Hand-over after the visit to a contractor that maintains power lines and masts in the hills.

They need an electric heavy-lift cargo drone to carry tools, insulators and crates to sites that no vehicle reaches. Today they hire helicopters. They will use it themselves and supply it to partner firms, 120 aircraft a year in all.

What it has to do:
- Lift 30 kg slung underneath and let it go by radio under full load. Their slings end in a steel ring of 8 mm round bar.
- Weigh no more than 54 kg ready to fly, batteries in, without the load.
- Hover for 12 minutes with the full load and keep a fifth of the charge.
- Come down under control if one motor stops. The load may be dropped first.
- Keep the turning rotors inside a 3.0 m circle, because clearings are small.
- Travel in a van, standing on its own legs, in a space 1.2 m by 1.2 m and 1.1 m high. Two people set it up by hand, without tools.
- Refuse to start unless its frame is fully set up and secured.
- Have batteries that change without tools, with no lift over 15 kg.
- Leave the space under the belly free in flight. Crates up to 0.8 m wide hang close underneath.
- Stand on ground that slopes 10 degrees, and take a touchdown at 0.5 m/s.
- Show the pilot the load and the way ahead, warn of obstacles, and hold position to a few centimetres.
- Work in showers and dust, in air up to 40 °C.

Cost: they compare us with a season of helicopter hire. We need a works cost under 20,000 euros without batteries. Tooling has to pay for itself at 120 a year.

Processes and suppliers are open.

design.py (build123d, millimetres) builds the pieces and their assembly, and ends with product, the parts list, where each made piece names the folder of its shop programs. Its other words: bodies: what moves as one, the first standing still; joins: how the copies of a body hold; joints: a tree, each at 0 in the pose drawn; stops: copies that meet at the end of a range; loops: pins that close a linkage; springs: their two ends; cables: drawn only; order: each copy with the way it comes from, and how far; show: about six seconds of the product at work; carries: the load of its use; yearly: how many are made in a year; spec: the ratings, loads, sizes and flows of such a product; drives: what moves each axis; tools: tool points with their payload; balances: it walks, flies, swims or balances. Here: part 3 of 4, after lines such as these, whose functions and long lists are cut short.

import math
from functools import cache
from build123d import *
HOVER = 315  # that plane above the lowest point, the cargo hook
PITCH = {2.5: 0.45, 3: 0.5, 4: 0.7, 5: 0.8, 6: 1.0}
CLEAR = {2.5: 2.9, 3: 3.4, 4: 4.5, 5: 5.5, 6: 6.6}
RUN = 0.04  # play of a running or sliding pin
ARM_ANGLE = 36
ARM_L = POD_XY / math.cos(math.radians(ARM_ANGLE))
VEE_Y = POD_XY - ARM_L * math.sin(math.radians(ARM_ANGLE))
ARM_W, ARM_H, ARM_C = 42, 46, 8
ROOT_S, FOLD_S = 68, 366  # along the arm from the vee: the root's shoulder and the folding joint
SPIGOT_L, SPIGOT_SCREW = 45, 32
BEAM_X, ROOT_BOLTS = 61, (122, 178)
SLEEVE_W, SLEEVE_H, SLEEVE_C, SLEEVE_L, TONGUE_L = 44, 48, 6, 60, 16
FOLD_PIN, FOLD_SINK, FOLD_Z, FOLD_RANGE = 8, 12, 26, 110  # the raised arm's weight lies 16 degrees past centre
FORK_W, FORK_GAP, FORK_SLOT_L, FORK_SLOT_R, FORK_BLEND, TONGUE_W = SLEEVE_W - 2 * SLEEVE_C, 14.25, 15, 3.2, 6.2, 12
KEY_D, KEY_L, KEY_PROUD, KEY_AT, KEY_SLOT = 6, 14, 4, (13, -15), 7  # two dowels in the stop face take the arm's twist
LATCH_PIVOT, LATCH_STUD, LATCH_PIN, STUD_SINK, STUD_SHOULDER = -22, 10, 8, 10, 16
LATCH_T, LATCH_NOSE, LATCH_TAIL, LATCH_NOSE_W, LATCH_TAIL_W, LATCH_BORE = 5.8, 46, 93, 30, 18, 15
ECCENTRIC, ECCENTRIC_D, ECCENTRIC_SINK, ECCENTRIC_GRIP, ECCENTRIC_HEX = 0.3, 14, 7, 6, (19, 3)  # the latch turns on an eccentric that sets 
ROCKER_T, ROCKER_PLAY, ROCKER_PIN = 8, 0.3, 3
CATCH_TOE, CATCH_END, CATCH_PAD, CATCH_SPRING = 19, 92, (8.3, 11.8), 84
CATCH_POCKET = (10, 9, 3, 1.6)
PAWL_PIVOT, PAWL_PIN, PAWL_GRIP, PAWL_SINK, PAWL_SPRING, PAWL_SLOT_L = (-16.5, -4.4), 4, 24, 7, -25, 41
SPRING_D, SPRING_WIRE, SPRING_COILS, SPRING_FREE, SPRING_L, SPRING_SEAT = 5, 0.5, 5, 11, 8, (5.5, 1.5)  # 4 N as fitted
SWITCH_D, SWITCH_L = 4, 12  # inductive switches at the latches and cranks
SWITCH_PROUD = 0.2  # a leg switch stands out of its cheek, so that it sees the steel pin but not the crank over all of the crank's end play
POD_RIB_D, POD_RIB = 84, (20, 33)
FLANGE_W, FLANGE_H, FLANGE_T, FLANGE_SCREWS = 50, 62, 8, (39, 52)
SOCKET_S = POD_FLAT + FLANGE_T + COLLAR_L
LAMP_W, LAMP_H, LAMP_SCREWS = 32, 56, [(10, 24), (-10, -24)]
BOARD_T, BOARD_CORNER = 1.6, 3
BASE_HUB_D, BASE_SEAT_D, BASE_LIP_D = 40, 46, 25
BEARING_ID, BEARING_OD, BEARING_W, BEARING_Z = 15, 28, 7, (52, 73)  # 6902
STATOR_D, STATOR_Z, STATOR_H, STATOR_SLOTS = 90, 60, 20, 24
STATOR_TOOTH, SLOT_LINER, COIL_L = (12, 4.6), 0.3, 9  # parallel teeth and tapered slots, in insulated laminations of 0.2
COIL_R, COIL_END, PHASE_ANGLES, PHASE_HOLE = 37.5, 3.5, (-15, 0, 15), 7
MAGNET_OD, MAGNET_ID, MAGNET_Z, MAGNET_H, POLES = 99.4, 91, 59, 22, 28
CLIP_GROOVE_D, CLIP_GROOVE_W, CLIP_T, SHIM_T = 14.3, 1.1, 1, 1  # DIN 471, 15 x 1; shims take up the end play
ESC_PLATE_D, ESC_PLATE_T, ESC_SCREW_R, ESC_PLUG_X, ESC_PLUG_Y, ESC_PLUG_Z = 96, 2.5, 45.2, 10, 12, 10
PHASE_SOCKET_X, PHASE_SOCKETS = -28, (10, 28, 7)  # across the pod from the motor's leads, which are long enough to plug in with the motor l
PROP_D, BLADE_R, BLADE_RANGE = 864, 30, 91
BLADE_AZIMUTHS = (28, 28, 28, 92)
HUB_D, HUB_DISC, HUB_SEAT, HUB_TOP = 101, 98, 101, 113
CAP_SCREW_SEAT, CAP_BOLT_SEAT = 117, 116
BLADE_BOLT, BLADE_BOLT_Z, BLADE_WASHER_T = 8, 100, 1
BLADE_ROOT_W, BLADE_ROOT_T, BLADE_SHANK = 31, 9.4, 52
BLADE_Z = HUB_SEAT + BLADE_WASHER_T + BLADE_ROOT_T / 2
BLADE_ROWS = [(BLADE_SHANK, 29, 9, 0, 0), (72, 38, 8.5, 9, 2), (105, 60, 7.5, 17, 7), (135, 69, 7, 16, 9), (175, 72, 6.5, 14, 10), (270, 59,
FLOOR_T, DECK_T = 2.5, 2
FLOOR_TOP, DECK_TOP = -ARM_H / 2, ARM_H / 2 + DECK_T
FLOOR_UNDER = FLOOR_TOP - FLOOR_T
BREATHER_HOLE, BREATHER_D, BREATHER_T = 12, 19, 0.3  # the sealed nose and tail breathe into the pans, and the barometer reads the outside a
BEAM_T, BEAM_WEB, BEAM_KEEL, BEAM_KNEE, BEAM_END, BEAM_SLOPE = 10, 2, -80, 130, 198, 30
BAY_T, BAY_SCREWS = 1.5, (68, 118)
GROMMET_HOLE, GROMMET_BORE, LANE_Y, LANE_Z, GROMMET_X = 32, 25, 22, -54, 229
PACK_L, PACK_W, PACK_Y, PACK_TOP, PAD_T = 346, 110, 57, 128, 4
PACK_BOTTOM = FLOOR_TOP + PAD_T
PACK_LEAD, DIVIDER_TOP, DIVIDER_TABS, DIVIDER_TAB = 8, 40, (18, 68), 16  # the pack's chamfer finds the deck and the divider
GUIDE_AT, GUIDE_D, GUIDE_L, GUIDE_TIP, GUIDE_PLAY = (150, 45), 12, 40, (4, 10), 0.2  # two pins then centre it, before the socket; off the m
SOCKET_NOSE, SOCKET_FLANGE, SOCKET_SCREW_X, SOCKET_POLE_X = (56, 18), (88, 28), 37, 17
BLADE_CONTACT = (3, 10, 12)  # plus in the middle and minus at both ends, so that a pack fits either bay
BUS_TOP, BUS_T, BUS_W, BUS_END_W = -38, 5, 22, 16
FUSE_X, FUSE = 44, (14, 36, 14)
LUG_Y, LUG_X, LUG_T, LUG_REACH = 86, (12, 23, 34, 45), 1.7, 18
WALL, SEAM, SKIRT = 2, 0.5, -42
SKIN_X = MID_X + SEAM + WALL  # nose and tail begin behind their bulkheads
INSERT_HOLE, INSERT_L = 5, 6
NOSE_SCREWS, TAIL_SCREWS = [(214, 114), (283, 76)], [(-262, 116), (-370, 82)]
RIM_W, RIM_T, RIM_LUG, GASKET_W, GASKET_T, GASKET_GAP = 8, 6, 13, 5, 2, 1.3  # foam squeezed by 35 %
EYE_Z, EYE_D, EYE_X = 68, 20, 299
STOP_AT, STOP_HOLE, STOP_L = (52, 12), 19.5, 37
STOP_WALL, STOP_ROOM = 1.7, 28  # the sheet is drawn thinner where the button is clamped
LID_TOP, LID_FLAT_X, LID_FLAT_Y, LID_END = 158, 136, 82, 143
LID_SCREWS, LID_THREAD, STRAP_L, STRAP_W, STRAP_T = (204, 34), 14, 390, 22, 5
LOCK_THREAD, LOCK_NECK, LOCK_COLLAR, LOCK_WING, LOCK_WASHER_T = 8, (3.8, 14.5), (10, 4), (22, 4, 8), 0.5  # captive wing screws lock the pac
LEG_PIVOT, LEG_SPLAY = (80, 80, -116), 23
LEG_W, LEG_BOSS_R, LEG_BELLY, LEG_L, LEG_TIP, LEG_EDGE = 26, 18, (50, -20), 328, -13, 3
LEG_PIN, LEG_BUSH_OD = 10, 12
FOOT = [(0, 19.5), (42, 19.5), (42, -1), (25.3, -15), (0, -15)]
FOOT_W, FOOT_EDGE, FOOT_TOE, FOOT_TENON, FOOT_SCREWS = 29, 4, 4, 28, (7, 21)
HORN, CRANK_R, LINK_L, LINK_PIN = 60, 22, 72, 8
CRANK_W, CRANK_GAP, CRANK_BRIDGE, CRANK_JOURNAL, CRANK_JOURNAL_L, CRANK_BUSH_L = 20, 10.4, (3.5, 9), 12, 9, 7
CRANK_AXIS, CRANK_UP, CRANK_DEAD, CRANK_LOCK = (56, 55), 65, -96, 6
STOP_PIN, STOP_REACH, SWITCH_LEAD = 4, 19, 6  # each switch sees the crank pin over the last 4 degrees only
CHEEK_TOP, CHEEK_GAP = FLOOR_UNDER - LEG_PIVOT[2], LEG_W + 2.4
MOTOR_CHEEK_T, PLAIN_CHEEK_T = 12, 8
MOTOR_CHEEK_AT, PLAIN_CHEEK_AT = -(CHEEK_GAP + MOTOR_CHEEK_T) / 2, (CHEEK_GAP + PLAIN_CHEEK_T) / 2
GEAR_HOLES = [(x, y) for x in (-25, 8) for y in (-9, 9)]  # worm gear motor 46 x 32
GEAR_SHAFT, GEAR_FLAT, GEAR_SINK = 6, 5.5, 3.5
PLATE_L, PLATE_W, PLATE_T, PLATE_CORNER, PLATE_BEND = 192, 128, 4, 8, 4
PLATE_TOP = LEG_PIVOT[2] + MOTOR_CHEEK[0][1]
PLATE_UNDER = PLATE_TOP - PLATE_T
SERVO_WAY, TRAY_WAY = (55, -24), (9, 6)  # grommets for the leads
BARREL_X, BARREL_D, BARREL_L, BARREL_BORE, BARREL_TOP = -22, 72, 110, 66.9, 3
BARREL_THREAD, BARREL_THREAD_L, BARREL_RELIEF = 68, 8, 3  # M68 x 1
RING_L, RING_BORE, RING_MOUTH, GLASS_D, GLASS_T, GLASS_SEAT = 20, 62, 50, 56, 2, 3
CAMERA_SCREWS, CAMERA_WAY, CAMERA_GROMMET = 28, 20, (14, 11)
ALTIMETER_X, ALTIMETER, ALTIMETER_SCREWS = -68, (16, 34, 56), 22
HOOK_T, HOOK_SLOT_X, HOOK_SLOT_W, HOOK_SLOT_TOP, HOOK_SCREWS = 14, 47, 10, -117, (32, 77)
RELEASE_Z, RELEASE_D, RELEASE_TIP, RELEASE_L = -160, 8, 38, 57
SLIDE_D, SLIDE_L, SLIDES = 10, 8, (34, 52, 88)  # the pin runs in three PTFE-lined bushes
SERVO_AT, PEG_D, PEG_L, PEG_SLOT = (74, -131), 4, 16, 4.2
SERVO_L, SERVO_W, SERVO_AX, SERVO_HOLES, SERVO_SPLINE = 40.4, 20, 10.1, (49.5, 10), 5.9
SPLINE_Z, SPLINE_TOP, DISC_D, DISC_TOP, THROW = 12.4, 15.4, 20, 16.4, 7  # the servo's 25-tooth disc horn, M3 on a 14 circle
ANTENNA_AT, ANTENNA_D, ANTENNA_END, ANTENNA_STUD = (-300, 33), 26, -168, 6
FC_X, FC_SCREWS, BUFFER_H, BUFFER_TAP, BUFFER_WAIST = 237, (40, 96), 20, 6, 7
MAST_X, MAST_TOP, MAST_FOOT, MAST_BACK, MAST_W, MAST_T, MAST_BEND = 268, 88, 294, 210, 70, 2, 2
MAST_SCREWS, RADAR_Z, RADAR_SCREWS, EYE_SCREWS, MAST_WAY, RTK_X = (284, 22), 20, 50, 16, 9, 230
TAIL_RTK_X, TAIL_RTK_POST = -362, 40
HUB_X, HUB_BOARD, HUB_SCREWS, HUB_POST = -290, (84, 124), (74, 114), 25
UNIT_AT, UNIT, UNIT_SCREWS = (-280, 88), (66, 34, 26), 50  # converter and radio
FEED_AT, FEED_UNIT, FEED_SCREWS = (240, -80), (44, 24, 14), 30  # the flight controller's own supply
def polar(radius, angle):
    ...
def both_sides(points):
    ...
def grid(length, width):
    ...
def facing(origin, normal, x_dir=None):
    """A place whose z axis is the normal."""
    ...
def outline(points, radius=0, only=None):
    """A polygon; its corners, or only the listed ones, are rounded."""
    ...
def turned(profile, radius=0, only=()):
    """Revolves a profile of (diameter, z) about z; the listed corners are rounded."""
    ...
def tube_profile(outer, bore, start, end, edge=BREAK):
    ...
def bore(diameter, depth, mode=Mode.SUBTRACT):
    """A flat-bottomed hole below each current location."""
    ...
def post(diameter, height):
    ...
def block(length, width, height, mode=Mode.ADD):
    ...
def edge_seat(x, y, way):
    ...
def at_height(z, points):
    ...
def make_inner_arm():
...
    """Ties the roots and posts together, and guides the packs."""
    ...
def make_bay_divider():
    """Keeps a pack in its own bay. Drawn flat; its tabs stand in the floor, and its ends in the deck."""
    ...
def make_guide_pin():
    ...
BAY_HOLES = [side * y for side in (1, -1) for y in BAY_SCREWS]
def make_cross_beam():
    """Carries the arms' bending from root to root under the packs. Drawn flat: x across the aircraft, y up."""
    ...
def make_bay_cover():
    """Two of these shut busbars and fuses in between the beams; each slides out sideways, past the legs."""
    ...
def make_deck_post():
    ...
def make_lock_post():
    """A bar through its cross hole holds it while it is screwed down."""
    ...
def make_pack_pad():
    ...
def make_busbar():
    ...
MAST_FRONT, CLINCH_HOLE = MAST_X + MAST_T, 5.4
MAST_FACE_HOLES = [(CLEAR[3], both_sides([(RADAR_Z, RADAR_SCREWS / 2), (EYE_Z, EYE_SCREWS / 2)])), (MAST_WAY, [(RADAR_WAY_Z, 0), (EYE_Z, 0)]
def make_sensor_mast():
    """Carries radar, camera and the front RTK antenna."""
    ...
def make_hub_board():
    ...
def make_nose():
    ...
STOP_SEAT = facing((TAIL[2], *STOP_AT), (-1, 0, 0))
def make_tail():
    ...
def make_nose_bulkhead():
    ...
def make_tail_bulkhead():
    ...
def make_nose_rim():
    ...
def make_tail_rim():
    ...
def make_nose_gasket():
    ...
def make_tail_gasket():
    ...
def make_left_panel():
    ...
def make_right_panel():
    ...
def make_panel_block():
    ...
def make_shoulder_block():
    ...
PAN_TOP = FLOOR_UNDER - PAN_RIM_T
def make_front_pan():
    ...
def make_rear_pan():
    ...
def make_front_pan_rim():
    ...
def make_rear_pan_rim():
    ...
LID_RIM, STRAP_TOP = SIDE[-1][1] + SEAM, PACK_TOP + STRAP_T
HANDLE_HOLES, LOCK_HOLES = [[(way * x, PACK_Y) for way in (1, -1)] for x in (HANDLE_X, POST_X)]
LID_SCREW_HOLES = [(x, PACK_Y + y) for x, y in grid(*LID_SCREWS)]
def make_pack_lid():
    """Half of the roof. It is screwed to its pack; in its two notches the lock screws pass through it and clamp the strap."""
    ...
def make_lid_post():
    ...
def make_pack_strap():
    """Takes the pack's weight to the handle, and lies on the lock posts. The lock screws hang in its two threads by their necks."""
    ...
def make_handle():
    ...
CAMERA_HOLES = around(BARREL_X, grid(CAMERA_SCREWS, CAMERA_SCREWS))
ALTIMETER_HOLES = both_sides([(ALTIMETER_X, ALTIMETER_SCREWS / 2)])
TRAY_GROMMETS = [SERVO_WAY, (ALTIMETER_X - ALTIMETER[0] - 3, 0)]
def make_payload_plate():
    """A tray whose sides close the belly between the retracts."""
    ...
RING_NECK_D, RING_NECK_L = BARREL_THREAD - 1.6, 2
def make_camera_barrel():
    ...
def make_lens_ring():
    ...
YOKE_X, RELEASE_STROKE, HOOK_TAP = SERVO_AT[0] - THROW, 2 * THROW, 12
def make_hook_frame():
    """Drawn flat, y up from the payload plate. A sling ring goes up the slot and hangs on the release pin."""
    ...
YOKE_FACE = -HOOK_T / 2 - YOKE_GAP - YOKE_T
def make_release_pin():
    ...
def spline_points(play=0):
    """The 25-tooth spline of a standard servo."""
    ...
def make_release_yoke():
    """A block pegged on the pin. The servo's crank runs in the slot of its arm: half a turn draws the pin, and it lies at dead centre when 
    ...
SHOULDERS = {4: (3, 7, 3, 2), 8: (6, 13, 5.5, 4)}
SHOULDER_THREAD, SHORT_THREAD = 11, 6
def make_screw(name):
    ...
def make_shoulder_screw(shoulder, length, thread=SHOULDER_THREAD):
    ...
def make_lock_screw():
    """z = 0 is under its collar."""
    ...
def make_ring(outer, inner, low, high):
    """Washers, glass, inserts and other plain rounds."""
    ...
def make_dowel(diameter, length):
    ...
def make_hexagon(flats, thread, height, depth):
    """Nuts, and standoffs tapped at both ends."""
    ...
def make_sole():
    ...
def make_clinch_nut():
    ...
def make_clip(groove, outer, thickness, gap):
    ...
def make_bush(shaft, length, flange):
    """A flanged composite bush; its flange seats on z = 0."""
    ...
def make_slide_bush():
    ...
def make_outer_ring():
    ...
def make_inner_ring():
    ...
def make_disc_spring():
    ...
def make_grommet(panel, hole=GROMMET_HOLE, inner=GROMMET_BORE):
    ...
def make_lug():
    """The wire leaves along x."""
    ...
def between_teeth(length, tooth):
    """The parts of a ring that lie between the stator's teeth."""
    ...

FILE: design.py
@cache
def make_stator_core():
    with BuildPart() as core:
        with BuildSketch(Plane.XY.offset(STATOR_Z)):
            Circle(STATOR_D / 2)
            add(between_teeth(*STATOR_TOOTH), mode=Mode.SUBTRACT)
            with PolarLocations(STATOR_D / 2 - 1, STATOR_SLOTS, 180 / STATOR_SLOTS):
                Rectangle(3, 2, mode=Mode.SUBTRACT)
            with PolarLocations(25.5, 8):
                Circle(3, mode=Mode.SUBTRACT)
            Circle(BASE_HUB_D / 2, mode=Mode.SUBTRACT)
        extrude(amount=STATOR_H)
    return core.part


@cache
def make_winding():
    """The turns in the slots, and the coil ends above and below the core."""
    with BuildPart() as winding:
        for low in (STATOR_Z - COIL_END, STATOR_Z + STATOR_H):
            add(turned(tube_profile(2 * COIL_R + 11, 2 * COIL_R - 11, low, low + COIL_END, 1)))
        with BuildSketch(Plane.XY.offset(STATOR_Z)):
            add(between_teeth(COIL_L, STATOR_TOOTH[1] + 2 * SLOT_LINER))
        extrude(amount=STATOR_H)
    return winding.part


@cache
def make_magnet_ring():
    with BuildPart() as ring:
        with BuildSketch(Plane.XY.offset(MAGNET_Z)):
            Circle(MAGNET_OD / 2)
            Circle(MAGNET_ID / 2, mode=Mode.SUBTRACT)
            with PolarLocations(MAGNET_ID / 2, POLES):
                Rectangle(4.6, 1.8, mode=Mode.SUBTRACT)
        extrude(amount=MAGNET_H)
    return ring.part


ESC_TOP = POD_RIB[1] + ESC_PLATE_T


@cache
def make_speed_controller():
    """A potted round controller on its heat plate; its plug block stands in the middle of the pod, its phase sockets under the motor."""
    with BuildPart() as unit:
        add(turned([(0, POD_RIB[0]), (80, POD_RIB[0]), (80, POD_RIB[1]), (ESC_PLATE_D, POD_RIB[1]), (ESC_PLATE_D, ESC_TOP), (0, ESC_TOP)]))
        with Locations((0, 0, ESC_PLUG_Z - 5)):
            block(2 * ESC_PLUG_X, 2 * ESC_PLUG_Y, POD_RIB[0] - ESC_PLUG_Z + 5)
        with Locations((PHASE_SOCKET_X - PHASE_SOCKETS[0] / 2, 0, ESC_TOP)):
            block(*PHASE_SOCKETS)
        with at_height(ESC_TOP, ESC_SCREW_HOLES):
            bore(CLEAR[3], ESC_PLATE_T)
    return unit.part


def blade(hand):
    """The pivot is the z axis; hand 1 turns anticlockwise seen from above."""
    faces = [[(0.5, 0), (0.3, 1.3), (-0.5, 0)], [(-0.5, 0), (0.3, -0.7), (0.5, 0)]]
    sections = []
    for span, chord, thick, pitch, behind in BLADE_ROWS:
        curves = [[polar(u * chord - behind, pitch) + polar((v - 0.15) * thick, pitch + 90) for u, v in face] for face in faces]
        sections.append(Wire([Edge.make_bezier(*[Vector(span, hand * p.X, p.Y) for p in curve]) for curve in curves]))
    with BuildPart() as wing:
        with BuildSketch():
            Circle(BLADE_ROOT_W / 2)
            with Locations((BLADE_SHANK / 2, 0)):
                Rectangle(BLADE_SHANK, BLADE_ROOT_W)
            Circle((BLADE_BOLT + 0.1) / 2, mode=Mode.SUBTRACT)
        extrude(amount=BLADE_ROOT_T / 2, both=True)
        add(Solid.make_loft(sections, ruled=True))
    return wing.part


@cache
def make_blade_ccw():
    return blade(1)


@cache
def make_blade_cw():
    return blade(-1)


GEAR_BOX, GEAR_END, GEAR_CAN, GEAR_TAG_Y = (46, 32, 25), 14.5, (24.4, 31), 8
GEAR_BACK = GEAR_END - GEAR_BOX[0] - GEAR_CAN[1]


@cache
def make_gear_motor():
    """Its mounting face is z = 0, and the motor lies at -x."""
    middle = -GEAR_BOX[2] / 2
    with BuildPart() as motor:
        with BuildSketch():
            with Locations((GEAR_END - GEAR_BOX[0] / 2, 0)):
                RectangleRounded(*GEAR_BOX[:2], 3)
        extrude(amount=-GEAR_BOX[2])
        post(10, 0.8)
        with Locations(facing((GEAR_BACK, 0, middle), (-1, 0, 0))):
            bore(*GEAR_CAN, Mode.ADD)
        with at_height(middle, both_sides([(GEAR_BACK - 4, GEAR_TAG_Y)])):
            Box(8, 0.5, 2.8)
        with Locations((0, 0, 1)):
            bore(GEAR_SHAFT + 0.1, GEAR_BOX[2] - 2)
        with Locations(*GEAR_HOLES):
            bore(3, 5)
    return motor.part


@cache
def make_gear_shaft():
    with BuildPart() as shaft:
        with Locations((0, 0, 3)):
            bore(GEAR_SHAFT, GEAR_BOX[2], Mode.ADD)
        extrude(Pos(0, 0, 3) * d_shape(), 11)
    return shaft.part


SERVO_EAR_HOLES = around(SERVO_AX - SERVO_L / 2, grid(*SERVO_HOLES))
SERVO_DEEP, SERVO_EAR_T = 26.7, 2.5


@cache
def make_servo():
    """The ears' underside is z = 0, and the longer end lies at -x. Its eyelets take M3."""
    with BuildPart() as case:
        with Locations((SERVO_AX - SERVO_L / 2, 0, -SERVO_DEEP)):
            block(SERVO_L, SERVO_W, SERVO_DEEP + 10)
        fillet(case.edges().filter_by(Axis.Z), 2)
        with Locations((SERVO_AX - SERVO_L / 2, 0)):
            block(54.5, SERVO_W - 2, SERVO_EAR_T)
        post(13, 11.6)
        with Locations((0, 0, 11.6)):
            bore(SERVO_SPLINE + 0.1, 2)
        with at_height(SERVO_EAR_T, SERVO_EAR_HOLES):
            bore(CLEAR[3], SERVO_EAR_T)
    return case.part


@cache
def make_servo_spline():
    with BuildPart() as output:
        with Locations((0, 0, SPLINE_Z)):
            bore(SERVO_SPLINE, SPLINE_Z - 9.6, Mode.ADD)
        extrude(Pos(0, 0, SPLINE_Z) * outline(spline_points()), SPLINE_TOP - SPLINE_Z)
        with Locations((0, 0, SPLINE_TOP)):
            bore(3, 5)
    return output.part


DISC_HOLES = [tuple(polar(THROW, 90 * k))[:2] for k in range(4)]


@cache
def make_servo_disc():
    with BuildPart() as disc:
        add(turned(tube_profile(DISC_D, 3.2, SPLINE_Z, DISC_TOP)))
        extrude(Pos(0, 0, SPLINE_Z) * outline(spline_points(RUN)), SPLINE_TOP - SPLINE_Z, mode=Mode.SUBTRACT)
        with at_height(DISC_TOP, DISC_HOLES):
            bore(3, DISC_TOP)
    return disc.part

SOCKET_UNDER, SOCKET_RISE = BUS_TOP + 2, 22
PACK_SCREW_HOLES = grid(*LID_SCREWS)
CONTACTS = [(k * SOCKET_POLE_X, 0) for k in (-1, 0, 1)]


@cache
def make_pack():
    with BuildPart() as pack:
        with BuildSketch(Plane.XY.offset(PACK_BOTTOM)):
            RectangleRounded(PACK_L, PACK_W, PACK_LEAD + 2)
        extrude(amount=PACK_TOP - PACK_BOTTOM)
        chamfer(pack.faces().sort_by(Axis.Z)[0].edges(), PACK_LEAD)
        with Locations((0, 0, PACK_BOTTOM)):
            block(SOCKET_NOSE[0] + 0.6, SOCKET_NOSE[1] + 0.6, SOCKET_RISE - PAD_T, Mode.SUBTRACT)
        with at_height(FLOOR_TOP + SOCKET_RISE - BLADE_CONTACT[2], CONTACTS):
            block(*BLADE_CONTACT)
        with Locations(*[facing((way * GUIDE_AT[0], GUIDE_AT[1] - PACK_Y, PACK_BOTTOM), (0, 0, -1)) for way in (1, -1)]):
            bore(GUIDE_D + GUIDE_PLAY, GUIDE_L)
        with at_height(PACK_TOP, PACK_SCREW_HOLES):
            bore(5, LID_THREAD)
    return pack.part


@cache
def make_pack_socket():
    """Its front stud feeds the middle contact, its rear stud both end contacts."""
    with BuildPart() as socket:
        with BuildSketch(Plane.XY.offset(SOCKET_UNDER)):
            RectangleRounded(*SOCKET_FLANGE, 4)
        extrude(amount=FLOOR_UNDER - SOCKET_UNDER)
        with BuildSketch(Plane.XY.offset(FLOOR_UNDER)):
            RectangleRounded(*SOCKET_NOSE, 2)
        extrude(amount=FLOOR_T + SOCKET_RISE)
        chamfer(socket.faces().sort_by(Axis.Z)[-1].edges(), 1.5)
        with at_height(FLOOR_TOP + SOCKET_RISE - BLADE_CONTACT[2] - 1, CONTACTS):
            block(*[size + 0.6 for size in BLADE_CONTACT[:2]], SOCKET_RISE, Mode.SUBTRACT)
        for side in (1, -1):
            with Locations(facing((side * SOCKET_POLE_X, 0, BUS_TOP), (0, 0, -1))):
                bore(16, 2, Mode.ADD)
                bore(6, 10)
            with Locations((side * SOCKET_SCREW_X, 0, FLOOR_UNDER)):
                bore(4, 8)
    return socket.part


def cased_unit(size, holes, thread, fins=0):
    """A closed box that stands on z = 0 and is screwed from below."""
    length, width, height = size
    with BuildPart() as unit:
        with BuildSketch():
            RectangleRounded(length, width, 3)
        extrude(amount=height)
        if fins:
            with Locations((0, 0, height - 3)):
                with GridLocations(1, width / (fins + 1), 1, fins):
                    block(length, 3, 3, Mode.SUBTRACT)
        for x, y in holes:
            with Locations(facing((x, y, 0), (0, 0, -1))):
                bore(thread, 8)
    return unit.part


UNIT_PAIR = [(UNIT_SCREWS / 2, 0), (-UNIT_SCREWS / 2, 0)]
RADAR_HOLES, EYE_HOLES = both_sides([(0, RADAR_SCREWS / 2)]), both_sides([(0, EYE_SCREWS / 2)])
RADAR, EYE, FC, FC_EAR_T, RTK = (56, 70, 16), (22, 24, 14), (54, 78, 28), 3, (40, 24)


@cache
def make_converter():
    return cased_unit(UNIT, UNIT_PAIR, 4, fins=4)


@cache
def make_radio():
    return cased_unit(UNIT, UNIT_PAIR, 4, fins=3)


FEED_PAIR = [(FEED_SCREWS / 2, 0), (-FEED_SCREWS / 2, 0)]


@cache
def make_power_module():
    return cased_unit(FEED_UNIT, FEED_PAIR, 4)


@cache
def make_fuse_holder():
    return cased_unit(FUSE, [(0, 0)], 4)


@cache
def make_radar():
    return cased_unit(RADAR, RADAR_HOLES, 3)


@cache
def make_altimeter():
    return cased_unit(ALTIMETER, both_sides([(0, ALTIMETER_SCREWS / 2)]), 4)


@cache
def make_pilot_camera():
    with BuildPart() as camera:
        add(cased_unit(EYE, EYE_HOLES, 3))
        with Locations((0, 0, EYE[2])):
            post(14, 10)
    return camera.part


@cache
def make_zoom_camera():
    with BuildPart() as camera:
        add(cased_unit((44, 44, 82), grid(CAMERA_SCREWS, CAMERA_SCREWS), 4))
        with Locations((0, 0, 82)):
            post(42, 36)
    return camera.part


@cache
def make_flight_controller():
    with BuildPart() as unit:
        add(cased_unit(FC, [], 4, fins=8))
        with BuildSketch():
            RectangleRounded(FC[0], FC_SCREWS[1] + 14, 4)
            with GridLocations(*FC_SCREWS, 2, 2):
                Circle(CLEAR[4] / 2, mode=Mode.SUBTRACT)
        extrude(amount=FC_EAR_T)
    return unit.part


@cache
def make_buffer_plate(upper):
    """The ends of a gel mount, each with a tapped boss."""
    profile = [(4, 0), (15, 0), (15, 1.5), (7, 1.5), (7, BUFFER_TAP), (4, BUFFER_TAP)]
    return turned([(d, BUFFER_H - z) for d, z in profile] if upper else profile)


@cache
def make_buffer_body():
    half = [(0, BUFFER_TAP), (7, BUFFER_TAP), (7, 1.5), (15, 1.5), (BUFFER_WAIST + 2, BUFFER_TAP), (BUFFER_WAIST, BUFFER_TAP + 2)]
    return turned(half + [(d, BUFFER_H - z) for d, z in half[::-1]])


@cache
def make_rtk_antenna():
    diameter, height = RTK
    return turned([(0, -7), (4, -7), (4, 0), (diameter, 0), (diameter, height - 6), (diameter - 12, height), (0, height)])


@cache
def make_link_antenna():
    end = ANTENNA_END - FLOOR_UNDER
    return turned([(0, end), (ANTENNA_D - 4, end), (ANTENNA_D, end + 2), (ANTENNA_D, 0), (ANTENNA_STUD, 0), (ANTENNA_STUD, 11), (0, 11)])


@cache
def make_stop_button():
    return turned([(0, -STOP_L), (12, -STOP_L), (12, -30), (17, -30), (17, -16), (19, -16), (19, 0), (22, 0), (20, 2), (15, 2), (14.5, 2.3), (0, 2.3)])


# ---------------------------------------------------------------- places

FRAME = Pos(0, 0, HOVER)
FLIP = Rot(180, 0, 0)
UPRIGHT = Rot(90, 0, 0)  # stands a piece that is drawn flat


def heading(corner, angle):
    sx, sy = corner
    return sy * (angle if sx > 0 else 180 - angle)


def over(z, points):
    """Places on the frame that look up."""
    return [FRAME * Pos(x, y, z) for x, y in points]


def under(z, points):
    return [FRAME * Pos(x, y, z) * FLIP for x, y in points]


def each(places, *offsets):
    return [place * offset for place in places for offset in offsets]


SIDES = [FRAME, FRAME * Rot(0, 0, 180)]
ARMS = [FRAME * Pos(0, sy * VEE_Y) * Rot(0, 0, heading((sx, sy), ARM_ANGLE)) for sx, sy in CORNERS]
FOLDS, PODS = each(ARMS, Pos(FOLD_S, 0)), each(ARMS, Pos(ARM_L, 0))
LATCHES = each(FOLDS, Pos(LATCH_PIVOT, 0, -SLEEVE_H / 2) * Rot(0, 180, 0))
PAWLS, CATCHES = each(FOLDS, Pos(0, 0, FOLD_Z) * UPRIGHT), each(LATCHES, UPRIGHT)
SOCKETS = each(PODS, Pos(-SOCKET_S, 0) * Rot(0, 0, 180))
MOTORS = each(PODS, *POD_ENDS)  # upper, lower, upper, ...
ROTORS = [pod * Rot(0, 0, azimuth - heading(corner, ARM_ANGLE)) * end for pod, corner, azimuth in zip(PODS, CORNERS, BLADE_AZIMUTHS) for end in POD_ENDS]
HANDS = [1 if (m // 2 + m) % 2 == 0 else -1 for m in range(8)]  # neighbours and partners turn against each other
BLADES = [rotor * Rot(0, 0, 180 * k) * Pos(BLADE_R, 0, BLADE_Z) * POD_ENDS[m % 2] for m, rotor in enumerate(ROTORS) for k in range(2)]
BLADE_SEATS = each(ROTORS, *[Pos(x, y) for x, y in BLADE_PIVOTS])


def tube_screws(places, way, ends=POD_ENDS):
    """The cross screws of a spigot that runs that way from each place."""
    return each(places, *[Pos(way * SPIGOT_SCREW, 0) * end * Pos(0, 0, ARM_H / 2) for end in ends])


LEG_CRANKS = [FRONT_CRANK if sx > 0 else CRANK_UP for sx, sy in CORNERS]


def retracts(t, spots=((0, 0),), turn=lambda crank: 0, way=0):
    """Places in the four retracts, t outboard of each leg's middle plane. Spots and turn may follow the crank;
    way 1 or -1 makes a piece's z look outboard or inboard."""
    places = []
    for (sx, sy), crank in zip(CORNERS, LEG_CRANKS):
        pivot = FRAME * Pos(sx * LEG_PIVOT[0], sy * LEG_PIVOT[1], LEG_PIVOT[2]) * Rot(0, 0, heading((sx, sy), LEG_SPLAY))
        for s, up in spots(crank) if callable(spots) else spots:
            places.append(pivot * Pos(s, sx * sy * t, up) * UPRIGHT * Rot(0, 0, turn(crank)) * (FLIP if sx * sy * way > 0 else Location()))
    return places


def horn_spot(crank):
    return [tuple(polar(HORN, leg_angle(crank)))[:2]]


def link_angle(crank):
    way = crank_pin(crank) - polar(HORN, leg_angle(crank))
    return math.degrees(math.atan2(way.Y, way.X))


LEGS = retracts(0, turn=leg_angle)
FEET = each(LEGS, Pos(LEG_L, 0))
CHEEK_FACE = MOTOR_CHEEK_AT + MOTOR_CHEEK_T / 2
GEAR_MOTORS = retracts(LEG_PIN_HEAD, [CRANK_AXIS], lambda crank: 180, 1)
CRANKS, LINKS = retracts(0, [CRANK_AXIS], lambda crank: crank), retracts(0, horn_spot, link_angle)
KNEES = [pivot * Pos(0, KNEE_Z) * Rot(-90 * sx * sy, 0, 0) for pivot, (sx, sy) in zip(retracts(0), CORNERS)]
SOLE = facing((Vector(FOOT[2]) + Vector(FOOT[3])) / 2, (FOOT[3][1] - FOOT[2][1], FOOT[2][0] - FOOT[3][0], 0))
BEAMS = each(SIDES, Pos(BEAM_X, 0) * Rot(0, 0, 90) * UPRIGHT)
PACKS, PACK_SOCKETS = each(SIDES, Pos(0, PACK_Y)), over(0, both_sides([(0, PACK_Y)]))
HOOK_PLACE = FRAME * Pos(0, 0, PLATE_UNDER) * UPRIGHT
SERVO = HOOK_PLACE * Pos(*SERVO_AT, HOOK_T / 2 + SERVO_EAR_T) * Rot(0, 0, -90) * FLIP
DISC = SERVO * Rot(0, 0, 90)
YOKE_PLACE = HOOK_PLACE * Pos(YOKE_X, RELEASE_Z)
BARREL = FRAME * Pos(BARREL_X, 0, PLATE_UNDER)
MAST_FACE = FRAME * facing((MAST_FRONT, 0, 0), (1, 0, 0), (0, 0, -1))
BUS_UNDER = BUS_TOP - BUS_T
LUGS = [FRAME * Pos(pole * x, side * LUG_Y, BUS_UNDER) * Rot(0, 0, side * 90) * FLIP for side in (1, -1) for pole in (1, -1) for x in LUG_X]
FEED_LUGS = [FRAME * Pos(pole * SOCKET_POLE_X, 0, BUS_UNDER) * Rot(0, 0, pole * 90) * FLIP for pole in (1, -1)]
COVER_SCREWS = both_sides(NOSE_SCREWS + TAIL_SCREWS)

# Every screw: its size and its seats. These have a locking patch, the shoulder screws too
SCREWS = {
    "Root tube screw": ("ISO7380 M4x8", tube_screws(each(ARMS, Pos(ROOT_S, 0)), 1)),
    "Fork screw": ("ISO7380 M4x8", tube_screws(each(FOLDS, Pos(-SLEEVE_L, 0)), -1, POD_ENDS[:1])),
    "Tongue screw": ("ISO7380 M4x8", tube_screws(each(FOLDS, Pos(TONGUE_L, 0)), 1)),
    "Socket tube screw": ("ISO7380 M4x8", tube_screws(SOCKETS, 1)),
    "Latch screw": ("ISO7380 M6x25", each(LATCHES, Pos(0, ECCENTRIC, ECCENTRIC_GRIP + ECCENTRIC_HEX[1]))),
    "Pod screw": ("ISO4762 M4x16", each(PODS, *[POD_ARM_FACE * Pos(x, y, FLANGE_T) for x, y in grid(*FLANGE_SCREWS)])),
    "Controller screw": ("ISO4762 M3x8", each(MOTORS, *[Pos(x, y, ESC_TOP) for x, y in ESC_SCREW_HOLES])),
    "Base screw": ("ISO10642 M3x8", each(MOTORS, *BASE_SCREW_SEATS)),
    "Lamp screw": ("ISO7380 M2.5x6", each(PODS, *[POD_LAMP_FACE * Pos(x, y, BOARD_T) for x, y in LAMP_SCREWS])),
    "Hub screw": ("ISO4762 M4x35", each(ROTORS, *[Pos(x, y, CAP_SCREW_SEAT) for x, y in HUB_SCREW_HOLES])),
    "Gear motor screw": ("ISO4762 M3x12", retracts(CHEEK_FACE - GEAR_SINK, GEAR_SCREW_HOLES, way=1)),
    "Foot screw": ("ISO7380 M4x10", each(FEET, *[edge_seat(-s, LEG_BOSS_R, 1) for s in FOOT_SCREWS])),
    "Cheek screw": ("ISO7380 M4x12", over(FLOOR_TOP, CHEEK_HOLES)),
    "Knee screw": ("ISO7380 M5x20", each(KNEES, *[seat * place for seat in KNEE_CHEEK_SEATS for place in (Pos(0, 0, PLAIN_CHEEK_T), FLIP * Pos(0, 0, CHEEK_GAP + MOTOR_CHEEK_T))])),
    "Beam screw": ("ISO7380 M5x20", each(KNEES, *[seat * Pos(0, 0, BEAM_T) for seat in KNEE_BEAM_SEATS])),
    "Guide screw": ("ISO7380 M5x10", under(FLOOR_UNDER, GUIDE_HOLES)),
    "Frame bolt": ("ISO7380 M6x65", over(DECK_TOP, FRAME_BOLT_HOLES)),
    "Post screw": ("ISO4762 M5x60", under(FLOOR_UNDER, POST_HOLES)),
    "Socket screw": ("ISO7380 M4x8", over(FLOOR_TOP, SOCKET_HOLES)),
    "Pole screw": ("ISO7380 M6x12", under(BUS_UNDER, grid(2 * SOCKET_POLE_X, 2 * PACK_Y))),
    "Lug screw": ("ISO7380 M5x8", each(LUGS + FEED_LUGS, Pos(0, 0, LUG_T))),
    "Bay screw": ("ISO7380 M3x6", under(BEAM_KEEL - BAY_T, [(side * BEAM_X, y) for side in (1, -1) for y in BAY_HOLES])),
    "Buffer screw": ("ISO7380 M4x8", under(FLOOR_UNDER, FC_HOLES)),
    "Flight controller screw": ("ISO7380 M4x8", over(FLOOR_TOP + BUFFER_H + FC_EAR_T, FC_HOLES)),
    "Sensor screw": ("ISO7380 M3x8", [FRAME * facing((MAST_X, y, z), (-1, 0, 0)) for z, y in MAST_FACE_HOLES[0][1]]),
    "Unit screw": ("ISO7380 M4x8", under(FLOOR_UNDER, UNIT_HOLES + both_sides([MAST_SCREWS]) + [(TAIL_RTK_X, 0)])),
    "Standoff screw": ("ISO7380 M3x8", under(FLOOR_UNDER, HUB_HOLES)),
    "Board screw": ("ISO7380 M3x6", over(FLOOR_TOP + HUB_POST + BOARD_T, HUB_HOLES)),
    "Pan screw": ("ISO4762 M4x12", under(PAN_TOP, COVER_SCREWS + PANEL_HOLES)),
    "Panel screw": ("ISO7380 M4x8", over(DECK_TOP, PANEL_HOLES)),
    "Plate screw": ("ISO4762 M5x12", under(PLATE_UNDER, PAYLOAD_HOLES)),
    "Hook screw": ("ISO4762 M5x12", over(PLATE_TOP, [(x, 0) for x in HOOK_SCREWS])),
    "Barrel screw": ("ISO7380 M4x12", over(PLATE_TOP, CAMERA_HOLES)),
    "Altimeter screw": ("ISO7380 M4x10", over(PLATE_TOP, ALTIMETER_HOLES)),
    "Servo screw": ("ISO4762 M3x12", each([SERVO], *[Pos(x, y) * FLIP for x, y in SERVO_EAR_HOLES])),
    "Disc screw": ("ISO7380 M3x5", [DISC * Pos(0, 0, DISC_TOP)]),
    "Handle screw": ("ISO10642 M5x16", each(SIDES, *[Pos(x, y, PACK_TOP) * FLIP for x, y in HANDLE_HOLES])),
    "Lid screw": ("ISO7380 M5x40", each(SIDES, *[Pos(x, y, LID_TOP) for x, y in LID_SCREW_HOLES])),
    "Fuse screw": ("ISO7380 M4x8", over(FLOOR_TOP, FUSE_HOLES)),
}


def screws(name):
    size, seats = SCREWS[name]
    return [seat * make_screw(size) for seat in seats]


if __name__ == "__main__":
    assembly = Compound(children=[
        FRAME * make_floor_plate(),  # Floor plate-1
        FRAME * make_deck_plate(),  # Deck plate-1
        *[p * make_cross_beam() for p in BEAMS],  # Cross beam
        *[p * make_arm_root() for p in SIDES],  # Arm root
        *[p * make_deck_post() for p in over(FLOOR_TOP, POST_HOLES)],  # Deck post
        *[p * make_lock_post() for p in over(DECK_TOP, POST_HOLES)],  # Lock post
        FRAME * UPRIGHT * make_bay_divider(),  # Bay divider-1
        *[p * make_guide_pin() for p in over(FLOOR_TOP, GUIDE_HOLES)],  # Guide pin
        *[p * make_bay_cover() for p in SIDES],  # Bay cover
        *[p * Pos(ROOT_S, 0) * make_inner_arm() for p in ARMS],  # Inner arm
        *[p * make_hinge_fork() for p in FOLDS],  # Hinge fork
        *[p * make_hinge_tongue() for p in FOLDS],  # Hinge tongue
        *[p * make_bush(FOLD_PIN, 5.5, 15) for p in each(FOLDS, *knuckle_seats(TONGUE_W))],  # Hinge bush
        *[p * knuckle_seats(FORK_W)[1] * Pos(0, 0, -FORK_W) * make_dowel(FOLD_PIN, FORK_W) for p in FOLDS],  # Hinge pin
        *[p * make_latch() for p in LATCHES],  # Latch
        *[p * make_latch_eccentric() for p in LATCHES],  # Latch eccentric
        *[p * Pos(-LATCH_REACH, 0, -STUD_SINK) * make_shoulder_screw(LATCH_PIN, STUD_SHOULDER, SHORT_THREAD) for p in LATCHES],  # Latch stud
        *[p * make_safety_catch() for p in CATCHES],  # Safety catch
        *[p * CATCH_SEAT * FLIP * make_dowel(ROCKER_PIN, LATCH_TAIL_W) for p in LATCHES],  # Catch pin
        *[p * Pos(CATCH_SPRING, 0, CATCH_SPRING_TOP) * make_rocker_spring() for p in LATCHES],  # Catch spring
        *[p * Pos(CATCH_X, 0, CATCH_POCKET[2] - SLEEVE_H / 2) * make_dowel(SWITCH_D, SWITCH_L) for p in FOLDS],  # Latch switch
        *[p * seat * Pos(0, 0, -KEY_PROUD) * make_dowel(KEY_D, KEY_L) for p in FOLDS for seat in KEY_SEATS],  # Key dowel
        *[p * make_arm_pawl() for p in PAWLS],  # Arm pawl
        *[p * PAWL_SEATS[0] * FLIP * make_dowel(PAWL_PIN, PAWL_GRIP) for p in FOLDS],  # Pawl pin
        *[p * Pos(PAWL_SPRING, 0, SLOT_FLOOR - SPRING_SEAT[1]) * make_rocker_spring() for p in FOLDS],  # Pawl spring
        *[p * Pos(TONGUE_L, 0, ARM_H / 2) * UPRIGHT * make_knuckle_fairing() for p in FOLDS],  # Knuckle fairing
        *[p * Pos(TONGUE_L, 0) * make_outer_arm() for p in FOLDS],  # Outer arm
        *[p * make_pod_socket() for p in SOCKETS],  # Pod socket
        *[p * make_pod() for p in PODS],  # Pod
        *[p * POD_LAMP_FACE * make_lamp_board() for p in PODS],  # Lamp board
        *[p * make_lens() for p in (PODS[0], PODS[3])],  # Front lens
        *[p * make_lens() for p in PODS[1:3]],  # Rear lens
        *[p * make_speed_controller() for p in MOTORS],  # Speed controller
        *[p * make_motor_base() for p in MOTORS],  # Motor base
        *[p * make_stator_core() for p in MOTORS],  # Stator core
        *[p * make_winding() for p in MOTORS],  # Stator winding
        *[p * Pos(0, 0, z) * make_outer_ring() for p in MOTORS for z in BEARING_Z],  # Bearing outer ring
        *[p * Pos(0, 0, z) * make_inner_ring() for p in MOTORS for z in BEARING_Z],  # Bearing inner ring
        *[p * make_rotor_shaft() for p in ROTORS],  # Rotor shaft
        *[p * make_bell() for p in ROTORS],  # Bell
        *[p * make_magnet_ring() for p in ROTORS],  # Magnet ring
        *[p * Pos(0, 0, CLIP_TOP) * make_ring(21, BEARING_ID + 0.1, 0, SHIM_T) for p in ROTORS],  # Shaft shim
        *[p * Pos(0, 0, CLIP_GROOVE[0]) * make_clip(CLIP_GROOVE_D, 19.4, CLIP_T, 3.3) for p in ROTORS],  # Shaft circlip
        *[p * make_propeller_hub() for p in ROTORS],  # Propeller hub
        *[p * make_hub_cap() for p in ROTORS],  # Hub cap
        *[p * make_blade_ccw() for b, p in enumerate(BLADES) if HANDS[b // 2] > 0],  # Blade CCW
        *[p * make_blade_cw() for b, p in enumerate(BLADES) if HANDS[b // 2] < 0],  # Blade CW
        *[p * Pos(0, 0, z) * make_ring(20, BLADE_BOLT + 0.2, 0, BLADE_WASHER_T) for p in BLADE_SEATS for z in (HUB_SEAT, BLADE_Z + BLADE_ROOT_T / 2)],  # Blade washer
        *[p * Pos(0, 0, BLADE_Z + BLADE_ROOT_T / 2 + BLADE_WASHER_T) * make_disc_spring() for p in BLADE_SEATS],  # Blade spring
        *[p * Pos(0, 0, BLADE_BOLT_Z) * make_shoulder_screw(BLADE_BOLT, 16) for p in BLADE_SEATS],  # Blade bolt
        *[p * make_motor_cheek() for p in retracts(MOTOR_CHEEK_AT)],  # Motor cheek
        *[p * make_plain_cheek() for p in retracts(PLAIN_CHEEK_AT)],  # Plain cheek
        *[p * make_knee_block() for p in KNEES],  # Knee block
        *[p * make_gear_motor() for p in GEAR_MOTORS],  # Gear motor
        *[p * make_gear_shaft() for p in retracts(LEG_PIN_HEAD, [CRANK_AXIS], lambda crank: crank, 1)],  # Gear motor shaft
        *[p * make_bush(CRANK_JOURNAL, CRANK_BUSH_L, 20) for pair in zip(*[retracts(-way * CHEEK_GAP / 2, [CRANK_AXIS], way=way) for way in (1, -1)]) for p in pair],  # Crank bush
        *[p * make_dowel(STOP_PIN, 16) for p in retracts(LEG_PIN_HEAD + 2, STOP_PINS, way=1)],  # Stop pin
        *[p * make_dowel(SWITCH_D, SWITCH_L) for p in retracts(LEG_PIN_HEAD + SWITCH_PROUD, CRANK_SWITCHES, way=1)],  # Leg switch
        *[p * make_crank() for p in CRANKS],  # Crank
        *[p * Pos(CRANK_R, 0, -LEG_W / 2) * make_dowel(LINK_PIN, LEG_W) for p in CRANKS],  # Crank pin
        *[p * make_link() for p in LINKS],  # Link
        *[p * make_cushion() for p in LINKS],  # Link cushion
        *[p * make_link_pin() for p in retracts(LEG_W / 2, horn_spot, way=1)],  # Link pin
        *[p * make_clip(6, 12, 0.7, 5.2) for p in retracts(LEG_W / 2 - LINK_PIN_GRIP - 0.02, horn_spot, way=-1)],  # Link clip
        *[p * make_leg() for p in LEGS],  # Leg
        *[p * end * Pos(0, 0, LEG_W / 2) * make_bush(LEG_PIN, 9, 18) for p in LEGS for end in POD_ENDS],  # Leg bush
        *[p * make_leg_pin() for p in retracts(LEG_PIN_HEAD, way=-1)],  # Leg pin
        *[p * make_clip(8, 16, 1, 6.6) for p in retracts(LEG_PIN_HEAD + LEG_PIN_GRIP + 0.02, way=1)],  # Leg clip
        *[p * make_foot() for p in FEET],  # Foot
        *[p * SOLE * make_sole() for p in FEET],  # Sole
        FRAME * make_nose(),  # Nose-1
        FRAME * make_tail(),  # Tail-1
        FRAME * Location(Plane.YZ.offset(SKIN_X - WALL)) * make_nose_bulkhead(),  # Nose bulkhead-1
        FRAME * Location(Plane.YZ.offset(-SKIN_X)) * make_tail_bulkhead(),  # Tail bulkhead-1
        FRAME * Pos(0, 0, FLOOR_TOP + GASKET_GAP) * make_nose_rim(),  # Nose rim-1
        FRAME * Pos(0, 0, FLOOR_TOP + GASKET_GAP) * make_tail_rim(),  # Tail rim-1
        FRAME * Pos(0, 0, FLOOR_TOP) * make_nose_gasket(),  # Nose gasket-1
        FRAME * Pos(0, 0, FLOOR_TOP) * make_tail_gasket(),  # Tail gasket-1
        FRAME * facing((EYE_X, 0, EYE_Z), (1, 0, 0)) * make_ring(EYE_D, 0, 0, GLASS_T),  # Nose window-1
        FRAME * STOP_SEAT * make_stop_button(),  # Stop button-1
        FRAME * STOP_SEAT * Pos(0, 0, -STOP_WALL - 3) * make_hexagon(22, 19, 3, 3),  # Stop button nut-1
        FRAME * make_left_panel(),  # Left panel-1
        FRAME * make_right_panel(),  # Right panel-1
        *[FRAME * Pos(x, y) * Rot(0, 0, math.copysign(90, y)) * UPRIGHT * make_shoulder_block() for x, y in PANEL_HOLES[:2]],  # Shoulder block
        *[FRAME * Pos(x, y) * Rot(0, 0, math.copysign(90, y)) * UPRIGHT * make_panel_block() for x, y in PANEL_HOLES[2:]],  # Panel block

        FRAME * make_front_pan(),  # Front pan-1
        FRAME * make_rear_pan(),  # Rear pan-1
        FRAME * Pos(0, 0, PAN_TOP) * make_front_pan_rim(),  # Front pan rim-1
        FRAME * Pos(0, 0, PAN_TOP) * make_rear_pan_rim(),  # Rear pan rim-1
        *[p * make_ring(INSERT_HOLE, 4, -INSERT_L, 0) for p in under(FLOOR_TOP, COVER_SCREWS + PANEL_HOLES) + over(ARM_H / 2, PANEL_HOLES)],  # Insert
        *[p * make_pack() for p in PACKS],  # Battery pack
        *[p * make_pack_lid() for p in SIDES],  # Pack lid
        *[p * make_handle() for p in SIDES],  # Handle
        *[p * Pos(0, 0, PACK_TOP) * make_pack_strap() for p in SIDES],  # Pack strap
        *[p * Pos(x, y, STRAP_TOP) * make_lid_post() for p in SIDES for x, y in LID_SCREW_HOLES],  # Lid post
        *[p * Pos(x, y, STRAP_TOP) * make_ring(10, 5.3, 0, LOCK_WASHER_T) for p in SIDES for x, y in LOCK_HOLES],  # Lock washer
        *[p * Pos(x, y, STRAP_TOP + LOCK_WASHER_T) * make_lock_screw() for p in SIDES for x, y in LOCK_HOLES],  # Lock screw
        *[p * make_pack_pad() for p in over(FLOOR_TOP, grid(2 * BEAM_X, 2 * PACK_Y))],  # Pack pad
        *[p * make_pack_socket() for p in PACK_SOCKETS],  # Pack socket
        *[p * Pos(0, 0, BUS_UNDER) * make_busbar() for p in SIDES],  # Busbar
        *[p * make_lug() for p in LUGS + FEED_LUGS],  # Cable lug
        *[p * make_fuse_holder() for p in under(FLOOR_UNDER, FUSE_HOLES)],  # Fuse holder
        *[p * Pos(y, LANE_Z, BEAM_WEB - BEAM_T / 2) * make_grommet(BEAM_WEB) for p in BEAMS for y in (LANE_Y, -LANE_Y)],  # Beam grommet
        *[p * make_grommet(FLOOR_T) for p in over(FLOOR_TOP, FLOOR_GROMMETS)],  # Floor grommet
        *[p * make_ring(BREATHER_D, 0, 0, BREATHER_T) for p in over(FLOOR_TOP, BREATHERS)],  # Breather vent
        *[p * make_buffer_plate(False) for p in over(FLOOR_TOP, FC_HOLES)],  # Buffer foot
        *[p * make_buffer_body() for p in over(FLOOR_TOP, FC_HOLES)],  # Buffer rubber
        *[p * make_buffer_plate(True) for p in over(FLOOR_TOP, FC_HOLES)],  # Buffer head
        FRAME * Pos(FC_X, 0, FLOOR_TOP + BUFFER_H) * make_flight_controller(),  # Flight controller-1
        FRAME * make_sensor_mast(),  # Sensor mast-1
        *[p * make_clinch_nut() for p in over(FLOOR_TOP + MAST_T, both_sides([MAST_SCREWS]))],  # Clinch nut
        MAST_FACE * Pos(-RADAR_Z, 0) * make_radar(),  # Radar-1
        MAST_FACE * Pos(-EYE_Z, 0) * make_pilot_camera(),  # Pilot camera-1
        *[p * make_rtk_antenna() for p in over(MAST_TOP, [(RTK_X, 0)]) + over(FLOOR_TOP + TAIL_RTK_POST, [(TAIL_RTK_X, 0)])],  # RTK antenna
        FRAME * Pos(RTK_X, 0, MAST_TOP - MAST_T - 3.2) * make_hexagon(7, 4, 3.2, 3.2),  # RTK nut-1
        FRAME * Pos(TAIL_RTK_X, 0, FLOOR_TOP) * make_hexagon(7, 4, TAIL_RTK_POST, 10),  # RTK standoff-1
        FRAME * Pos(HUB_X, 0, FLOOR_TOP + HUB_POST) * make_hub_board(),  # Hub board-1
        *[p * make_hexagon(5.5, 3, HUB_POST, 8) for p in over(FLOOR_TOP, HUB_HOLES)],  # Board standoff
        FRAME * Pos(UNIT_AT[0], -UNIT_AT[1], FLOOR_TOP) * make_converter(),  # Converter-1
        FRAME * Pos(*UNIT_AT, FLOOR_TOP) * make_radio(),  # Radio-1
        FRAME * Pos(*FEED_AT, FLOOR_TOP) * make_power_module(),  # Power module-1
        *[p * make_link_antenna() for p in over(FLOOR_UNDER, both_sides([ANTENNA_AT]))],  # Link antenna
        *[p * make_hexagon(10, 6, 5.2, 5.2) for p in over(FLOOR_TOP, both_sides([ANTENNA_AT]))],  # Antenna nut
        FRAME * Pos(0, 0, PLATE_UNDER) * make_payload_plate(),  # Payload plate-1
        *[p * make_grommet(PLATE_T, *TRAY_WAY) for p in over(PLATE_TOP, TRAY_GROMMETS)],  # Tray grommet
        FRAME * Pos(BARREL_X, 0, PLATE_TOP) * make_grommet(PLATE_T, *CAMERA_GROMMET),  # Camera grommet-1
        BARREL * make_camera_barrel(),  # Camera barrel-1
        BARREL * Pos(0, 0, -BARREL_TOP) * FLIP * make_zoom_camera(),  # Zoom camera-1
        BARREL * Pos(0, 0, -BARREL_L) * make_lens_ring(),  # Lens ring-1
        BARREL * Pos(0, 0, GLASS_SEAT - BARREL_L - RING_L) * make_ring(GLASS_D, 0, 0, GLASS_T),  # Barrel window-1
        FRAME * Pos(ALTIMETER_X, 0, PLATE_UNDER) * FLIP * make_altimeter(),  # Altimeter-1
        HOOK_PLACE * make_hook_frame(),  # Hook frame-1
        HOOK_PLACE * facing((RELEASE_TIP, RELEASE_Z, 0), (1, 0, 0), (0, 0, 1)) * make_release_pin(),  # Release pin-1
        *[HOOK_PLACE * facing((x, RELEASE_Z, 0), (1, 0, 0)) * make_slide_bush() for x in SLIDES],  # Release bush
        YOKE_PLACE * Pos(0, 0, YOKE_FACE + 1) * make_dowel(PEG_D, PEG_L),  # Release peg-1
        YOKE_PLACE * make_release_yoke(),  # Release yoke-1
        SERVO * make_servo(),  # Servo-1
        DISC * make_servo_spline(),  # Servo spline-1
        DISC * make_servo_disc(),  # Servo disc-1
        DISC * Pos(THROW, 0, DISC_TOP) * make_shoulder_screw(PEG_D, 6, 4),  # Yoke screw-1
        *screws("Root tube screw"),  # Root tube screw
        *screws("Fork screw"),  # Fork screw
        *screws("Tongue screw"),  # Tongue screw
        *screws("Socket tube screw"),  # Socket tube screw
        *screws("Latch screw"),  # Latch screw
        *screws("Pod screw"),  # Pod screw
        *screws("Controller screw"),  # Controller screw
        *screws("Base screw"),  # Base screw
        *screws("Lamp screw"),  # Lamp screw
        *screws("Hub screw"),  # Hub screw
        *screws("Gear motor screw"),  # Gear motor screw
        *screws("Foot screw"),  # Foot screw
        *screws("Cheek screw"),  # Cheek screw
        *screws("Knee screw"),  # Knee screw
        *screws("Beam screw"),  # Beam screw
        *screws("Guide screw"),  # Guide screw
        *screws("Frame bolt"),  # Frame bolt
        *screws("Post screw"),  # Post screw
        *screws("Socket screw"),  # Socket screw
        *screws("Pole screw"),  # Pole screw
        *screws("Lug screw"),  # Lug screw
        *screws("Bay screw"),  # Bay screw
        *screws("Buffer screw"),  # Buffer screw
        *screws("Flight controller screw"),  # Flight controller screw
        *screws("Sensor screw"),  # Sensor screw
        *screws("Unit screw"),  # Unit screw
        *screws("Standoff screw"),  # Standoff screw
        *screws("Board screw"),  # Board screw
        *screws("Pan screw"),  # Pan screw
        *screws("Panel screw"),  # Panel screw
        *screws("Plate screw"),  # Plate screw
        *screws("Hook screw"),  # Hook screw
        *screws("Barrel screw"),  # Barrel screw
        *screws("Altimeter screw"),  # Altimeter screw
        *screws("Servo screw"),  # Servo screw
        *screws("Disc screw"),  # Disc screw
        *screws("Handle screw"),  # Handle screw
        *screws("Lid screw"),  # Lid screw
        *screws("Fuse screw"),  # Fuse screw
    ])


# ---------------------------------------------------------------- pieces

AL, AL_HARD, AL_SHEET = "aluminium 6061-T6", "aluminium 7075-T6", "aluminium 5052-H32"
BLACK, BRIGHT = "#1b1c1e anodised aluminium", "aluminium"
MADE = [
    (AL, BLACK, ["Floor plate", "Deck plate", "Cross beam", "Arm root", "Deck post", "Bay divider", "Pod socket", "Pod", "Motor base", "Bell", "Motor cheek", "Plain cheek", "Knee block", "Leg",
                 "Pack strap", "Lid post", "Camera barrel", "Lens ring", "Hook frame"]),
    ("aluminium 6061-T4", BLACK, ["Handle"]),
    (AL, BRIGHT, ["Hub cap", "Foot", "Knuckle fairing"]),
    ("aluminium 6063-T6", BLACK, ["Inner arm", "Outer arm"]),
    (AL_HARD, BRIGHT, ["Hinge fork", "Latch", "Arm pawl", "Propeller hub"]),
    (AL_HARD, BLACK, ["Hinge tongue", "Link", "Crank"]),
    (AL_SHEET, BLACK, ["Bay cover", "Sensor mast", "Payload plate"]),
    ("alloy steel 42CrMo4", "nickel", ["Leg pin", "Rotor shaft"]),
    ("alloy steel 42CrMo4", "blackened steel", ["Link pin"]),
    ("stainless steel 303", "stainless steel", ["Release pin", "Release yoke", "Latch eccentric", "Safety catch", "Lock post", "Guide pin"]),
    ("stainless steel 304", "stainless steel", ["Catch spring", "Pawl spring"]),
    ("copper", "tin", ["Busbar"]),
    ("ASA", "black paint", ["Nose", "Tail", "Left panel", "Right panel", "Front pan", "Rear pan", "Pack lid"]),
    ("ABS", "black plastic", ["Nose bulkhead", "Tail bulkhead", "Nose rim", "Tail rim", "Shoulder block", "Panel block", "Front pan rim", "Rear pan rim"]),
    ("foam", "black rubber", ["Nose gasket", "Tail gasket"]),
    ("rubber EPDM", "black rubber", ["Pack pad"]),
    ("FR4", "green", ["Hub board", "Lamp board"])]
PIECES = {name: {"folder": name.lower().replace(" ", "_"), "material": material, "finish": finish} for material, finish, names in MADE for name in names}
PIECES["Front lens"] = {"folder": "lens", "material": "PC", "finish": "#c0282e plastic"}
PIECES["Rear lens"] = {"folder": "lens", "material": "PC", "finish": "#1e2022 plastic"}
PIECES["Camera barrel"]["threads"] = [{"male": False, "d": BARREL_THREAD, "pitch": 1, "from": [0, 0, -BARREL_L], "to": [0, 0, BARREL_THREAD_L - BARREL_L]}]
PIECES["Lens ring"]["threads"] = [{"male": True, "d": BARREL_THREAD, "pitch": 1, "from": [0, 0, RING_NECK_L], "to": [0, 0, BARREL_THREAD_L]}]


def threads(size, start, end, spots=((0, 0),), male=False):
    return [{"male": male, "d": size, "pitch": PITCH.get(size, 1), "from": [x, y, start], "to": [x, y, end]} for x, y in spots]


def unit(name, material, finish, grams, **more):
    return {"bought": name, "material": material, "finish": finish, "grams": grams, **more}


def shoulder_screw(shoulder, length, grams, thread=SHOULDER_THREAD):
    size = SHOULDERS[shoulder][0]
    return unit(f"shoulder screw {shoulder} x {length}, thread M{size} x {thread}, 12.9", "steel", "blackened steel", grams, threads=threads(size, 0, -thread, male=True))


def bush(shaft, length, flange, grams):
    return unit(f"flanged composite bush {shaft} x {shaft + 2} x {length}, flange {flange}", "steel", "bronze", grams)


STATOR = "wound stator 90 x 20, 24 slots, 100 rpm/V, 52 V 130 A peak, 6 N m rated, 12 N m peak"
GEAR_MOTOR = "self-locking worm gear motor 12 V 1.5 A, 6 rpm, 1.5 N m, 6 mm D shaft"
HOBBY_SERVO = "brushless servo, standard size, steel gears, 12 V 3 A, 270 deg, 2 N m rated, 6 N m peak"
SWITCH = "inductive proximity switch 4 x 12, flush, 1.5 mm, 12 V 10 mA, NPN, with lead"
BUFFER = "waisted silicone gel mount 15 x 20 M4, two tapped holes, 0.7 N/mm"
STOP_BUTTON = "latching stop button 19 mm, two poles, normally closed, gold contacts, 12 V 2 A"
PIECES.update({name: {"bought": size, "finish": "blackened steel"} for name, (size, seats) in SCREWS.items()})
PIECES.update({
    "Hinge pin": {"bought": "ISO2338 8x32"},
    "Key dowel": {"bought": "ISO2338 6x14"},
    "Catch pin": {"bought": "ISO2338 3x18"},
    "Pawl pin": {"bought": "ISO2338 4x24"},
    "Link clip": {"bought": "DIN6799 6"},
    "Leg clip": {"bought": "DIN6799 8"},
    "Lock washer": {"bought": "DIN137 M5"},
    "Bearing outer ring": {"bought": "BEARING 6902"},
    "Bearing inner ring": {"bought": "BEARING 6902"},
    "Stop pin": {"bought": "ISO2338 4x16"},
    "Crank pin": {"bought": "ISO2338 8x26"},
    "Release peg": {"bought": "ISO2338 4x16"},
    "Sole": {"bought": "FOOT 20x3"},
    "Insert": {"bought": "INSERT M4x6"},
    "Clinch nut": {"bought": "CLINCH M4"},
    "RTK nut": {"bought": "ISO4032 M4"},
    "Antenna nut": {"bought": "ISO4032 M6"},
    "Hinge bush": bush(FOLD_PIN, 5.5, 15, 1.9),
    "Leg bush": bush(LEG_PIN, 9, 18, 3.5),
    "Crank bush": bush(CRANK_JOURNAL, CRANK_BUSH_L, 20, 3.3),
    "Release bush": unit("wrapped composite bush 8 x 10 x 8, PTFE-lined", "steel", "bronze", 1.7),
    "Link cushion": unit("rubber-metal bush 8 x 22 x 16/17, radial rate 1500 N/mm", "steel", "black rubber", 20),
    "Latch stud": shoulder_screw(LATCH_PIN, STUD_SHOULDER, 12.5, SHORT_THREAD),
    "Blade bolt": shoulder_screw(BLADE_BOLT, 16, 13.5),
    "Lock screw": unit("captive wing screw M5 x 22.5, thread 8 long, wing 22", "stainless steel", "stainless steel", 10, threads=threads(5, -LOCK_NECK[1], -LOCK_NECK[1] - LOCK_THREAD, male=True)),
    "Blade spring": unit("disc spring DIN 2093 C, 16 x 8.2 x 0.4, 154 N", "spring steel 51CrV4", "blackened steel", 0.47, flexible=True),
    "Latch switch": unit(SWITCH, "stainless steel", "stainless steel", 1),
    "Leg switch": unit(SWITCH, "stainless steel", "stainless steel", 1),
    "Shaft shim": unit("shim ring 15 x 21 x 1, steel, DIN 988", "steel", "steel", 1.3),
    "Shaft circlip": unit("shaft circlip DIN 471 15 x 1, groove 14.3 x 1.1", "spring steel", "blackened steel", 0.7, flexible=True),
    "Blade washer": unit("acetal washer 8.2 x 20 x 1", "acetal (POM)", "white plastic", 0.4),
    "Stator core": unit(STATOR, "electrical steel", "grey steel", 300),
    "Stator winding": unit(STATOR, "copper", "copper", 170),
    "Magnet ring": unit("rotor magnet ring 99.4 x 91 x 22, 28 poles N48SH on a steel yoke", "steel", "nickel", 190),
    "Speed controller": unit("potted FOC motor speed controller 14S 60 V, 130 A peak, isolated PWM input, with lamp output 12 V", "aluminium", BLACK, 150),
    "Blade CCW": unit("folding propeller blade 34 x 12, carbon, anticlockwise", "carbon fibre", "#303234 plastic", 85),
    "Blade CW": unit("folding propeller blade 34 x 12, carbon, clockwise", "carbon fibre", "#303234 plastic", 85),
    "Gear motor": unit(GEAR_MOTOR, "zinc", "dark grey paint", 147, threads=threads(3, 0, -5, GEAR_HOLES)),
    "Gear motor shaft": unit(GEAR_MOTOR, "steel", "steel", 8.6),
    "Servo": unit(HOBBY_SERVO, "PA6", "black plastic", 76),
    "Servo spline": unit(HOBBY_SERVO, "steel", "steel", 0.9, threads=threads(3, SPLINE_TOP, SPLINE_TOP - 5)),
    "Servo disc": unit("servo disc horn 20 mm, 25 teeth, four M3", "aluminium", BLACK, 3, threads=threads(3, DISC_TOP, SPLINE_Z, DISC_HOLES)),
    "Yoke screw": shoulder_screw(PEG_D, 6, 1.6, 4),
    "Battery pack": unit("lithium battery pack 14S 51.8 V 40 Ah, 400 A peak, with BMS protection, fuse, switch, thermistor and interlock loop; contacts minus, plus, minus", "PC", "black plastic", 9360, threads=threads(5, PACK_TOP, PACK_TOP - LID_THREAD, PACK_SCREW_HOLES)),
    "Pack socket": unit("blind-mate battery socket 60 V 200 A, 400 A peak, contacts minus, plus, minus, with signal pins", "PA6-GF30", "black plastic", 110,
                        threads=threads(6, BUS_TOP, BUS_TOP + 10, [(SOCKET_POLE_X, 0), (-SOCKET_POLE_X, 0)]) + threads(4, FLOOR_UNDER, FLOOR_UNDER - 8, [(SOCKET_SCREW_X, 0), (-SOCKET_SCREW_X, 0)])),
    "Fuse holder": unit("sealed blade fuse holder with fuse, 60 V 5 A", "PA6", "black plastic", 12, threads=threads(4, 0, 8)),
    "Cable lug": unit("ring terminal M5, 8 AWG, tinned copper", "copper", "tin", 4),
    "Beam grommet": unit("rubber grommet 32 x 25, panel 2", "rubber", "black rubber", 4, flexible=True),
